Subject: Single-use tissue chip on a microscope slide

Hello,

Our group studies how drugs leave the bloodstream and pass through tissue. We need a see-through, single-use microfluidic chip built on a microscope slide. A "vessel" stream should run past a small piece of tissue. Dissolved matter must pass between them, but cells must not.

The tissue is a collagen gel, at least 0.5 mm wide and 2 mm long. We pipette it in as a liquid, at up to 15 mbar, and let it set. Medium must then drain along both sides of it, and we sample each side separately. The gel must not run into the drains.

The chip goes into holders and racks for slides of 75 x 25 x 1 mm. Keep the last 15 mm at each end clear for clips, and the whole chip under 7 mm high. We watch from below with objectives that reach 1.5 mm above the underside, counted as air. We also need a field at least 15 mm long for pencil notes.

Our tubing is 2.5 mm outside and should push in and pull out by hand, without fittings. Gel goes in from plain 200 microlitre tips, 0.9 mm across the end. If an outlet blocks, the pump can reach 1.5 bar, and nothing may leak or blow out.

Chips work at 4 to 37 °C. We flush them with 70% ethanol and sterilise under UV light. No glue may come within reach of the cells.

We need about 1,000 a year at no more than €25 each, with tooling paid off in the first year. The maker is a small microfluidics workshop that mills, laser-cuts, prints in resin, embosses and moulds plastics, casts rubbers, and cuts and coats glass. It buys in films, inks, labware and outside tooling.

Regards,
Marta Lindqvist
Tissue Transport Group

---

**Four liquid paths and one bad day**

The brief asks for four separate paths: the vessel stream, the gel, and a drain on each side of the gel. Each needs a way in and a way out, so there are eight ports.

Two load cases matter. While gel is loaded, up to 15 mbar pushes it towards drains that must stay empty. If an outlet blocks, water at 1.5 bar tries to part the joints and expel the tubes. On a 2.5 mm tube the thrust is 4.9 mm² x 0.15 MPa = 0.74 N.

**Vessel over tissue, not beside it**

The vessel could lie beside the gel, on one level, with a row of posts between them. That takes a single patterned layer, but the gaps would be tens of micrometres wide and cells would pass. I stack the two levels with a porous film between them. The film is polyester, 12 µm thick, with 0.4 µm pores, which pass dissolved matter and stop cells. Polyester bears ethanol and UV light.

The upper channel is straight, 0.3 mm wide and 0.2 mm deep. It runs along the middle of a gel lane 0.6 mm wide, so 0.15 mm of lane shows on each side.

**Soft block, hard base**

A rigid plastic chip would need a fitting at each port, because it cannot stretch round a tube. Moulding its two patterned layers would also take metal tools, and over 1,000 chips every €10,000 of tooling adds €10 to each. Silicone (PDMS, mixed 10:1) grips a bare tube and can be cast on simple patterned masters, so both layers are silicone.

The base is a soda-lime slide, 75 x 25 x 1 mm. Glass is flat and clear, and silicone bonds to it after plasma treatment without glue. A thin cover glass would bring the objective closer, but would not fill the holder.

The silicone block is 28 x 20 mm. It leaves 2.5 mm of glass along each long side, 19.4 mm at the plain end and 27.6 mm at the other, where the writing field takes the last 19 mm.

**Keeping the gel out of the drains**

With open sides, the lane would flood both drains. A row of three posts on each side leaves four gaps, which narrow to 0.07 mm at the drain. Surface tension holds the gel there: 2 x 0.07 N/m / 0.07 mm = 2 kPa, or 20 mbar. A gap of 0.1 mm would hold only 14 mbar, less than the loading pressure.

The posts have 60° corners on the drain side. Gel meets water-repellent silicone at about 120°, and the two angles add up to 180°, so the front can stand flat across the gap.

The lane keeps its full width for 2.4 mm. The gel feed reaches it along the axis, and a U-shaped drain passes each row of posts.

**Thin below, thick above**

The lower layer is 0.7 mm thick, with 0.5 mm left under its grooves. The film therefore lies 1.7 mm above the underside. Counted as air, that is 1/1.52 + 0.7/1.41 = 1.15 mm.

The upper layer is 4.3 mm thick, because the tubes need depth. Each port starts with a lead-in 2.6 mm across and 0.5 mm deep, then has a 1.8 mm bore, a shoulder and a 1 mm neck. The tube stretches the bore 1.39 times. With a modulus of 2.4 MPa, I estimate that the silicone presses on it with 0.46 MPa, three times the worst liquid pressure.

The shoulder stops a tube 3 mm down, 1.1 mm above the channel's roof, so a tube pushed home cannot close the channel. In the two gel ports it lies 2 mm down. That leaves a neck 2.1 mm long, in which a 0.9 mm tip can wedge and seal.

**A film whose edge stays out of the way**

A small patch of film over the chamber would have its edge crossing the upper channel, and a fine void along that edge could leak. The film therefore carries the whole channel and both its ports. A quarter of a standard 47 mm filter disc is large enough: on the channel's axis it spans 21.3 mm, and the two port necks need 19.4 mm. Its rim passes 0.6 mm from the nearer neck.

Holes of 2.4 mm open the film over the six lower ports, whose pads are 2 mm across. The tip, rounded to a radius of 3 mm, stands 3.3 mm out of the block as a tab for tweezers. Left on, it would reach 0.8 mm past the slide's long edge and could catch in a holder, so it is cut off along the block's edge once the upper layer is bonded.

**Making a thousand**

- **Slide:** scored and broken from drawn sheet, ground square at the edges and washed. This asks for a plain rectangle of stock thickness. Matt epoxy ink is then screen-printed and baked on as the writing field; it takes pencil and bears ethanol.
- **Lower layer:** cast grooves down on a master, under a polished lid that forms the flat face for the glass. All grooves have one depth and no undercut.
- **Upper layer:** cast on a master with the channel's ridge. Stepped pins in the lid core the ports, so every port widens towards the lid. This saves punching eight holes in each chip.
- **Film:** bought track-etched and die-cut.

Silicone cured hot shrinks by about 2.5%, which is 0.6 mm over the 24.8 mm between the alignment marks. Both layers get the same cure and both moulds the same allowance, so the patterns still meet. At 20 minutes a cure, one cavity per layer makes the year's chips in about 330 hours.

**Building the stack**

1. Print, bake and wash the slide.
2. Plasma-treat the slide and the lower layer's plain face, and press them together.
3. Prime the film with aminosilane, since bare polyester bonds poorly. Plasma-treat the lower layer's grooved face and lay the film on it by its tab, with its rear edge on the layer's rear edge.
4. Treat the upper layer and lower it under a microscope, with its two 0.5 mm dots centred in the lower layer's 0.7 mm rings. A dot that just touches its ring is 0.1 mm off, and the channel still lies wholly over the gel lane.
5. Bake the chip, cut the film's tab off along the block's edge, and rest the chip for two days, until the silicone repels water again, as the posts need. Then leak-test with dye, flush and dry.

**Check against the brief**

- **Slide format, 75 x 25 x 1 mm:** met; with the film's tab cut off, nothing reaches past the glass.
- **Under 7 mm high:** met, 6.0 mm.
- **15 mm clear at each end:** met, 19.4 mm at the tighter end; the ink at the other is 0.03 mm thick.
- **Focus within 1.5 mm:** met, 1.15 mm at the film, with the gel below it.
- **Gel at least 0.5 x 2 mm:** met, 0.6 x 2.4 mm.
- **Separate drains:** met, each has its own two ports.
- **Gel held at 15 mbar:** to be tested; 20 mbar by the sum above.
- **Solutes pass, cells do not:** to be tested with cells; the pores are 0.4 µm.
- **Tubes by hand, and tips:** to be tested. I estimate about 5 N to push a tube in.
- **1.5 bar:** to be tested. The gel ports grip least, over 1.5 mm: 0.46 MPa x 11.8 mm² = 5.4 N, so a tube stays if friction exceeds 0.14. The bond on the post tops is the weak spot. I estimate a pull of about 0.2 MPa there, which a poor bond may not hold. The dye test is done without pump pressure, so it cannot prove this. Before release, sample chips must hold 1.5 bar in each path with its outlet blocked; if the post tops lift, the posts need more bonded area.
- **4 to 37 °C, ethanol and UV:** to be tested on bonded chips; the materials are chosen to bear it. But glass and polyester block germicidal UV, so it does not sterilise the gel lane and drains under the film. We must ask the group whether the ethanol flush is enough there, or another method is needed.
- **No glue near the cells:** met, the layers join by plasma bonds and a bound primer.
- **Pencil field of 15 mm:** met, 19 mm.
- **€25 at 1,000 a year:** not costed. Cast layers, cored ports, a stock film size and the lack of fittings serve it. Materials, labour and tooling have yet to be priced, with all the tooling spread over the first 1,000 chips.

One more question stays open: silicone absorbs some drugs and dyes. Single use stops carry-over between runs, but losses within a run must be measured for each drug. The group has yet to tell us which drugs it will use and what loss it can bear; beyond that, the channels need a barrier coating or another material.

design.py (build123d, millimetres) builds the pieces and their assembly, and ends with product, the parts list, where each made piece names the folder of its shop programs. Its other words: bodies: what moves as one, the first standing still; joins: how the copies of a body hold; order: each copy with the way it comes from, and how far; prop: only held or worked on; in_place: wound, tied or threaded where it sits; yearly: how many are made in a year; spec: the ratings, loads, sizes and flows of such a product.

FILE: design.py
"""Two-layer PDMS membrane chip on a microscope slide."""
from math import radians, tan

from build123d import *


# Slide, ISO 8037
SLIDE_L, SLIDE_W, SLIDE_T = 75, 25, 1
LABEL_L = 19  # the writing field runs from edge to edge
LABEL_T = 0.03

# Silicone block; its features are measured from the middle of the chamber
BLOCK_X = -4.1
BLOCK_L, BLOCK_W = 28, 20
LEDGE = 0.3  # the upper layer stands back from the lower one's edge
LOWER_T, UPPER_T = 0.7, 4.3  # thin below for the objective, thick above for the tubes

# Ports: the bore grips push-in tube of 2.5 outside, and a shoulder stops it clear of the channel
PORT_D, PAD_D = 1.8, 2
MOUTH_D, LEAD_IN = 2.6, 0.5  # cored by stepped pins, where a laboratory punches plain holes
TUBE_DEPTH, SHOULDER_H, NECK_D = 3, 0.2, 1
GEL_DEPTH, TIP_DEPTH = 2, 4  # the gel ports' longer neck seals on a plain pipette tip, 0.9 across its end
END_PORT_X, GEL_PORT_X, DRAIN_PORT_X = 9.2, 6.8, 2.7
ROW_Y = 4.5

# Channels; all slanted runs lie at 45 degrees
CHANNEL_W = 0.3
CHANNEL_H = 0.2  # depth
BEND_R = 0.3
STEP_Y, STEP_CORNER, FEED_X = 1.4, 0.8, 2.5  # the gel feed's step, and where it meets the axis
LANE_W = 0.6

# Posts pin the gel in gaps that narrow toward the drains
GAPS, GAP_W = 4, 0.07
POST_PITCH, POST_W, POST_ANGLE = 0.6, 0.25, 60

# Alignment marks at the front corners: a dot in the upper layer is centred in a ring in the lower one
MARK_X, MARK_Y = 12.4, -8.4
DOT_D, MARK_PLAY = 0.5, 0.1

# Membrane: a quarter of a 47 filter disc; its tip, a tab for tweezers, is cut off at the block's edge after bonding
DISC_D = 47
DISC_CENTRE = (-10.8, BLOCK_W / 2)  # its rim, a leak path, clears the right end port's neck
PIERCE_D = PAD_D + 0.4  # no loose lip of film overhangs a pad
MEMBRANE_T = 0.012  # drawn sunk into the soft upper layer, which drapes over it

DYE_H = 3  # level of the leak-test liquid in the ports

RATED_BAR = 1.5  # the most that joints and bonds are to see, as when an outlet blocks; perfusion takes a few millibar
GEL_BAR = 0.015  # the most for loading gel, which only its meniscus holds between the posts

CHAMBER_L = GAPS * POST_PITCH
GAP_MOUTH = GAP_W + 2 * POST_W / tan(radians(POST_ANGLE))
LANE_TAPER = (LANE_W - CHANNEL_W) / 2
DRAIN_Y = LANE_W / 2 + POST_W + CHANNEL_W / 2
RING_BORE = DOT_D + 2 * MARK_PLAY
LABEL_X = (SLIDE_L - LABEL_L) / 2
BOND_Z = SLIDE_T + LOWER_T
TOP_Z = BOND_Z + UPPER_T

END_PORTS = [(-END_PORT_X, 0), (END_PORT_X, 0)]
GEL_PORTS = [(-GEL_PORT_X, ROW_Y), (GEL_PORT_X, ROW_Y)]
REAR_PORTS = [(-DRAIN_PORT_X, ROW_Y), (DRAIN_PORT_X, ROW_Y)]
FRONT_PORTS = [(x, -y) for x, y in REAR_PORTS]
LOWER_PORTS = GEL_PORTS + REAR_PORTS + FRONT_PORTS
TUBE_PORTS = END_PORTS + REAR_PORTS + FRONT_PORTS
MARKS = [(-MARK_X, MARK_Y), (MARK_X, MARK_Y)]

# Centre lines, from the right-hand port to the chamber
GEL_FEED = [GEL_PORTS[1], (GEL_PORT_X, STEP_Y + STEP_CORNER), (GEL_PORT_X - STEP_CORNER, STEP_Y),
            (FEED_X + STEP_Y, STEP_Y), (FEED_X, 0)]
DRAIN = [REAR_PORTS[1], (DRAIN_PORT_X, DRAIN_Y + DRAIN_PORT_X - CHAMBER_L / 2), (CHAMBER_L / 2, DRAIN_Y)]


def channel(half):
    """A channel from port to port, along the right half's centre line and its mirror image."""
    with BuildSketch() as plan:
        with BuildLine():
            FilletPolyline(*half, *[(-x, y) for x, y in reversed(half)], radius=BEND_R)
        trace(line_width=CHANNEL_W)
    return plan.sketch


def lower_network():
    """Gel lane, gaps between the posts, both drains, gel feed and the pads under the ports."""
    with BuildSketch() as plan:
        Rectangle(CHAMBER_L + 2 * LANE_TAPER, LANE_W)
        chamfer(plan.vertices(), LANE_TAPER)
        with Locations((0, (LANE_W + POST_W) / 2)), GridLocations(POST_PITCH, 0, GAPS, 1):
            Trapezoid(GAP_MOUTH, POST_W, POST_ANGLE)
        add(channel(DRAIN))
        mirror(about=Plane.XZ)
        add(channel(GEL_FEED))
        with Locations(LOWER_PORTS):
            Circle(PAD_D / 2)
    return plan.sketch


def port(depth):
    """The room of one port, from the upper layer's underside: neck, shoulder at that depth, bore and lead-in."""
    seat = UPPER_T - depth
    with BuildPart() as room:
        with BuildSketch(Plane.XZ):
            Polygon((0, 0), (NECK_D / 2, 0), (NECK_D / 2, seat - SHOULDER_H), (PORT_D / 2, seat),
                    (PORT_D / 2, UPPER_T - LEAD_IN), (MOUTH_D / 2, UPPER_T), (0, UPPER_T), align=None)
        revolve(axis=Axis.Z)
    return room.part


def port_liquid():
    """Liquid standing in one tube port."""
    with BuildPart() as liquid:
        add(port(TUBE_DEPTH))
        split(bisect_by=Plane.XY.offset(DYE_H), keep=Keep.BOTTOM)
    return liquid.part


def make_slide():
    with BuildPart() as slide:
        with BuildSketch():
            Rectangle(SLIDE_L, SLIDE_W)
        extrude(amount=SLIDE_T)
    return slide.part


def make_label():
    """Matt epoxy ink, baked onto the glass; it takes pencil and bears ethanol."""
    with BuildPart() as label:
        with BuildSketch():
            Rectangle(LABEL_L, SLIDE_W)
        extrude(amount=LABEL_T)
    return label.part


def make_lower_layer():
    """Grooves face up; the membrane is their roof."""
    with BuildPart() as layer:
        with BuildSketch():
            Rectangle(BLOCK_L, BLOCK_W)
        extrude(amount=LOWER_T)
        with BuildSketch(Plane.XY.offset(LOWER_T)):
            add(lower_network())
            with Locations(MARKS):
                Circle(RING_BORE / 2 + CHANNEL_W)
                Circle(RING_BORE / 2, mode=Mode.SUBTRACT)
        extrude(amount=-CHANNEL_H, mode=Mode.SUBTRACT)
    return layer.part


def make_membrane():
    with BuildPart() as membrane:
        with BuildSketch():
            with Locations(DISC_CENTRE):
                Circle(DISC_D / 2)
                Rectangle(DISC_D, BLOCK_W, align=(Align.MIN, Align.MAX), mode=Mode.INTERSECT)
            with Locations(LOWER_PORTS):
                Circle(PIERCE_D / 2, mode=Mode.SUBTRACT)
        extrude(amount=MEMBRANE_T)
    return membrane.part


def make_upper_layer():
    """The straight groove faces down; the membrane is its floor."""
    with BuildPart() as layer:
        with BuildSketch():
            Rectangle(BLOCK_L - 2 * LEDGE, BLOCK_W - 2 * LEDGE)
        extrude(amount=UPPER_T)
        with BuildSketch():
            Rectangle(2 * END_PORT_X, CHANNEL_W)
            with Locations(MARKS):
                Circle(DOT_D / 2)
        extrude(amount=CHANNEL_H, mode=Mode.SUBTRACT)
        with Locations(TUBE_PORTS):
            add(port(TUBE_DEPTH), mode=Mode.SUBTRACT)
        with Locations(GEL_PORTS):
            add(port(GEL_DEPTH), mode=Mode.SUBTRACT)
    return layer.part


def make_red_dye():
    """Liquid standing in the upper channel and its ports."""
    with BuildPart() as liquid:
        with BuildSketch():
            Rectangle(2 * END_PORT_X, CHANNEL_W)
        extrude(amount=CHANNEL_H)
        with Locations(END_PORTS):
            add(port_liquid())
    return liquid.part


def make_blue_dye():
    """Liquid standing in the lower network and the drains' ports."""
    with BuildPart() as liquid:
        with BuildSketch():
            add(lower_network())
        extrude(amount=CHANNEL_H)
        with Locations(Plane.XY.offset(CHANNEL_H)), Locations(REAR_PORTS + FRONT_PORTS):
            add(port_liquid())
    return liquid.part


def in_port(place, depth=0):
    """A point on a port's axis, so far below its mouth."""
    return [BLOCK_X + place[0], place[1], TOP_Z - depth]


def flow(liquid, bar, inlet, outlet):
    return {"of": liquid, "bar": bar, "bore": CHANNEL_H, "in": in_port(inlet, LEAD_IN), "out": in_port(outlet, LEAD_IN)}


if __name__ == "__main__":
    assembly = Compound(children=[
        Location((0, 0, 0)) * make_slide(),  # Slide-1
        Location((LABEL_X, 0, SLIDE_T)) * make_label(),  # Label-1
        Location((BLOCK_X, 0, SLIDE_T)) * make_lower_layer(),  # Lower layer-1
        Location((BLOCK_X, 0, BOND_Z)) * make_membrane(),  # Membrane-1
        Location((BLOCK_X, 0, BOND_Z)) * make_upper_layer(),  # Upper layer-1
        Location((BLOCK_X, 0, BOND_Z)) * make_red_dye(),  # Red dye-1
        Location((BLOCK_X, 0, BOND_Z - CHANNEL_H)) * make_blue_dye(),  # Blue dye-1
    ])

product = {
    "name": "PDMS microfluidic chip on a glass slide",
    "yearly": 1000,
    "pieces": {
        "Slide": {"folder": "slide", "material": "soda-lime glass", "finish": "clear"},
        "Label": {"bought": "matt white epoxy screen-printing ink", "material": "epoxy", "finish": "#dedac4 plastic",
                  "grams": 0.025},
        "Lower layer": {"folder": "lower_layer", "material": "silicone", "finish": "clear"},
        "Membrane": {"bought": "track-etched polyester membrane, 0.4 um pores, 12 um thick, die-cut",
                     "material": "PET", "finish": "clear", "grams": 0.006},
        "Upper layer": {"folder": "upper_layer", "material": "silicone", "finish": "clear"},
        "Red dye": {"bought": "red dye solution", "material": "water", "finish": "#e02018 plastic",
                    "prop": True, "grams": 0.012},
        "Blue dye": {"bought": "blue dye solution", "material": "water", "finish": "#101c70 plastic",
                     "prop": True, "grams": 0.03},
    },
    "bodies": {"chip": []},
    "joins": [
        ["Label-1", "Slide-1", "glue"],
        ["Lower layer-1", "Slide-1", "glue"],
        ["Membrane-1", "Lower layer-1", "glue"],
        ["Upper layer-1", "Membrane-1", "glue"],
        ["Upper layer-1", "Lower layer-1", "glue"],
    ],
    "order": [
        {"put": ["Slide-1"]},
        # The bonded stack is baked and rests two days, until its channels repel water again, as the posts need
        *[{"put": [copy], "from": [0, 0, 1], "travel": 10}
          for copy in ("Label-1", "Lower layer-1", "Membrane-1", "Upper layer-1")],
        {"put": ["Blue dye-1"], "in_place": "poured"},
        {"put": ["Red dye-1"], "in_place": "poured"},
    ],
    "spec": {
        "size": [SLIDE_L, SLIDE_W, TOP_Z], "grams": 7.5,
        "mates": [["Slide-1", "slide"]],
        "wetted": ["Lower layer-1", "Membrane-1", "Upper layer-1"],
        "meets": ["water", "ethanol"], "range_c": [4, 37],
        "bar": RATED_BAR,
        "flows": [*[flow("water", RATED_BAR, *pair) for pair in (END_PORTS, GEL_PORTS, REAR_PORTS, FRONT_PORTS)],
                  flow("collagen solution", GEL_BAR, *GEL_PORTS)],
        "acts": [
            {"act": "lift", "mate": "bench", "from": 0, "to": 50,
             "grip": "Slide-1", "at": [LABEL_X, 0, SLIDE_T / 2], "by": ["weight"],
             "curve": [[0, 0], [1, 0.075], [50, 0.075]], "source": "worked"},
            {"act": "seat pipette tip in port", "mate": "tip 200", "from": 0, "to": TIP_DEPTH,
             "at": in_port(GEL_PORTS[0]), "hold": "Slide-1", "by": ["Upper layer-1", "wedging cone"],
             "curve": [[0, 0], [2.8, 0], [3.5, 0.15], [TIP_DEPTH, 0.4]], "source": "worked"},
            {"act": "withdraw pipette tip", "mate": "tip 200", "from": TIP_DEPTH, "to": 0,
             "at": in_port(GEL_PORTS[0]), "hold": "Slide-1", "by": ["Upper layer-1", "wedging cone"],
             "curve": [[TIP_DEPTH, 0.3], [3.5, 0.1], [2.8, 0], [0, 0]], "source": "worked"},
            {"act": "push tube into port", "mate": "tubing 2.5", "from": 0, "to": TUBE_DEPTH,
             "at": in_port(END_PORTS[0]), "hold": "Slide-1", "by": ["Upper layer-1", "friction of the stretched port"],
             "curve": [[0, 0], [LEAD_IN, 2], [1, 1.8], [TUBE_DEPTH, 5], [TUBE_DEPTH + SHOULDER_H, 6.5]],
             "source": "worked"},
            {"act": "slide into stage holder", "mate": "sprung slide holder", "from": 0, "to": 15,
             "grip": "Slide-1", "at": [LABEL_X, 0, SLIDE_T / 2], "by": ["friction of the stage clip"],
             "curve": [[0, 0], [2, 1.2], [4, 0.8], [15, 0.8]], "source": "estimated"},
            {"act": "pull tube from port", "mate": "tubing 2.5", "from": TUBE_DEPTH, "to": 0,
             "at": in_port(END_PORTS[0]), "hold": "Upper layer-1", "by": ["Upper layer-1", "friction of the stretched port"],
             "curve": [[TUBE_DEPTH, 4.5], [1, 0.9], [0, 0]], "source": "worked"},
        ],
    },
}
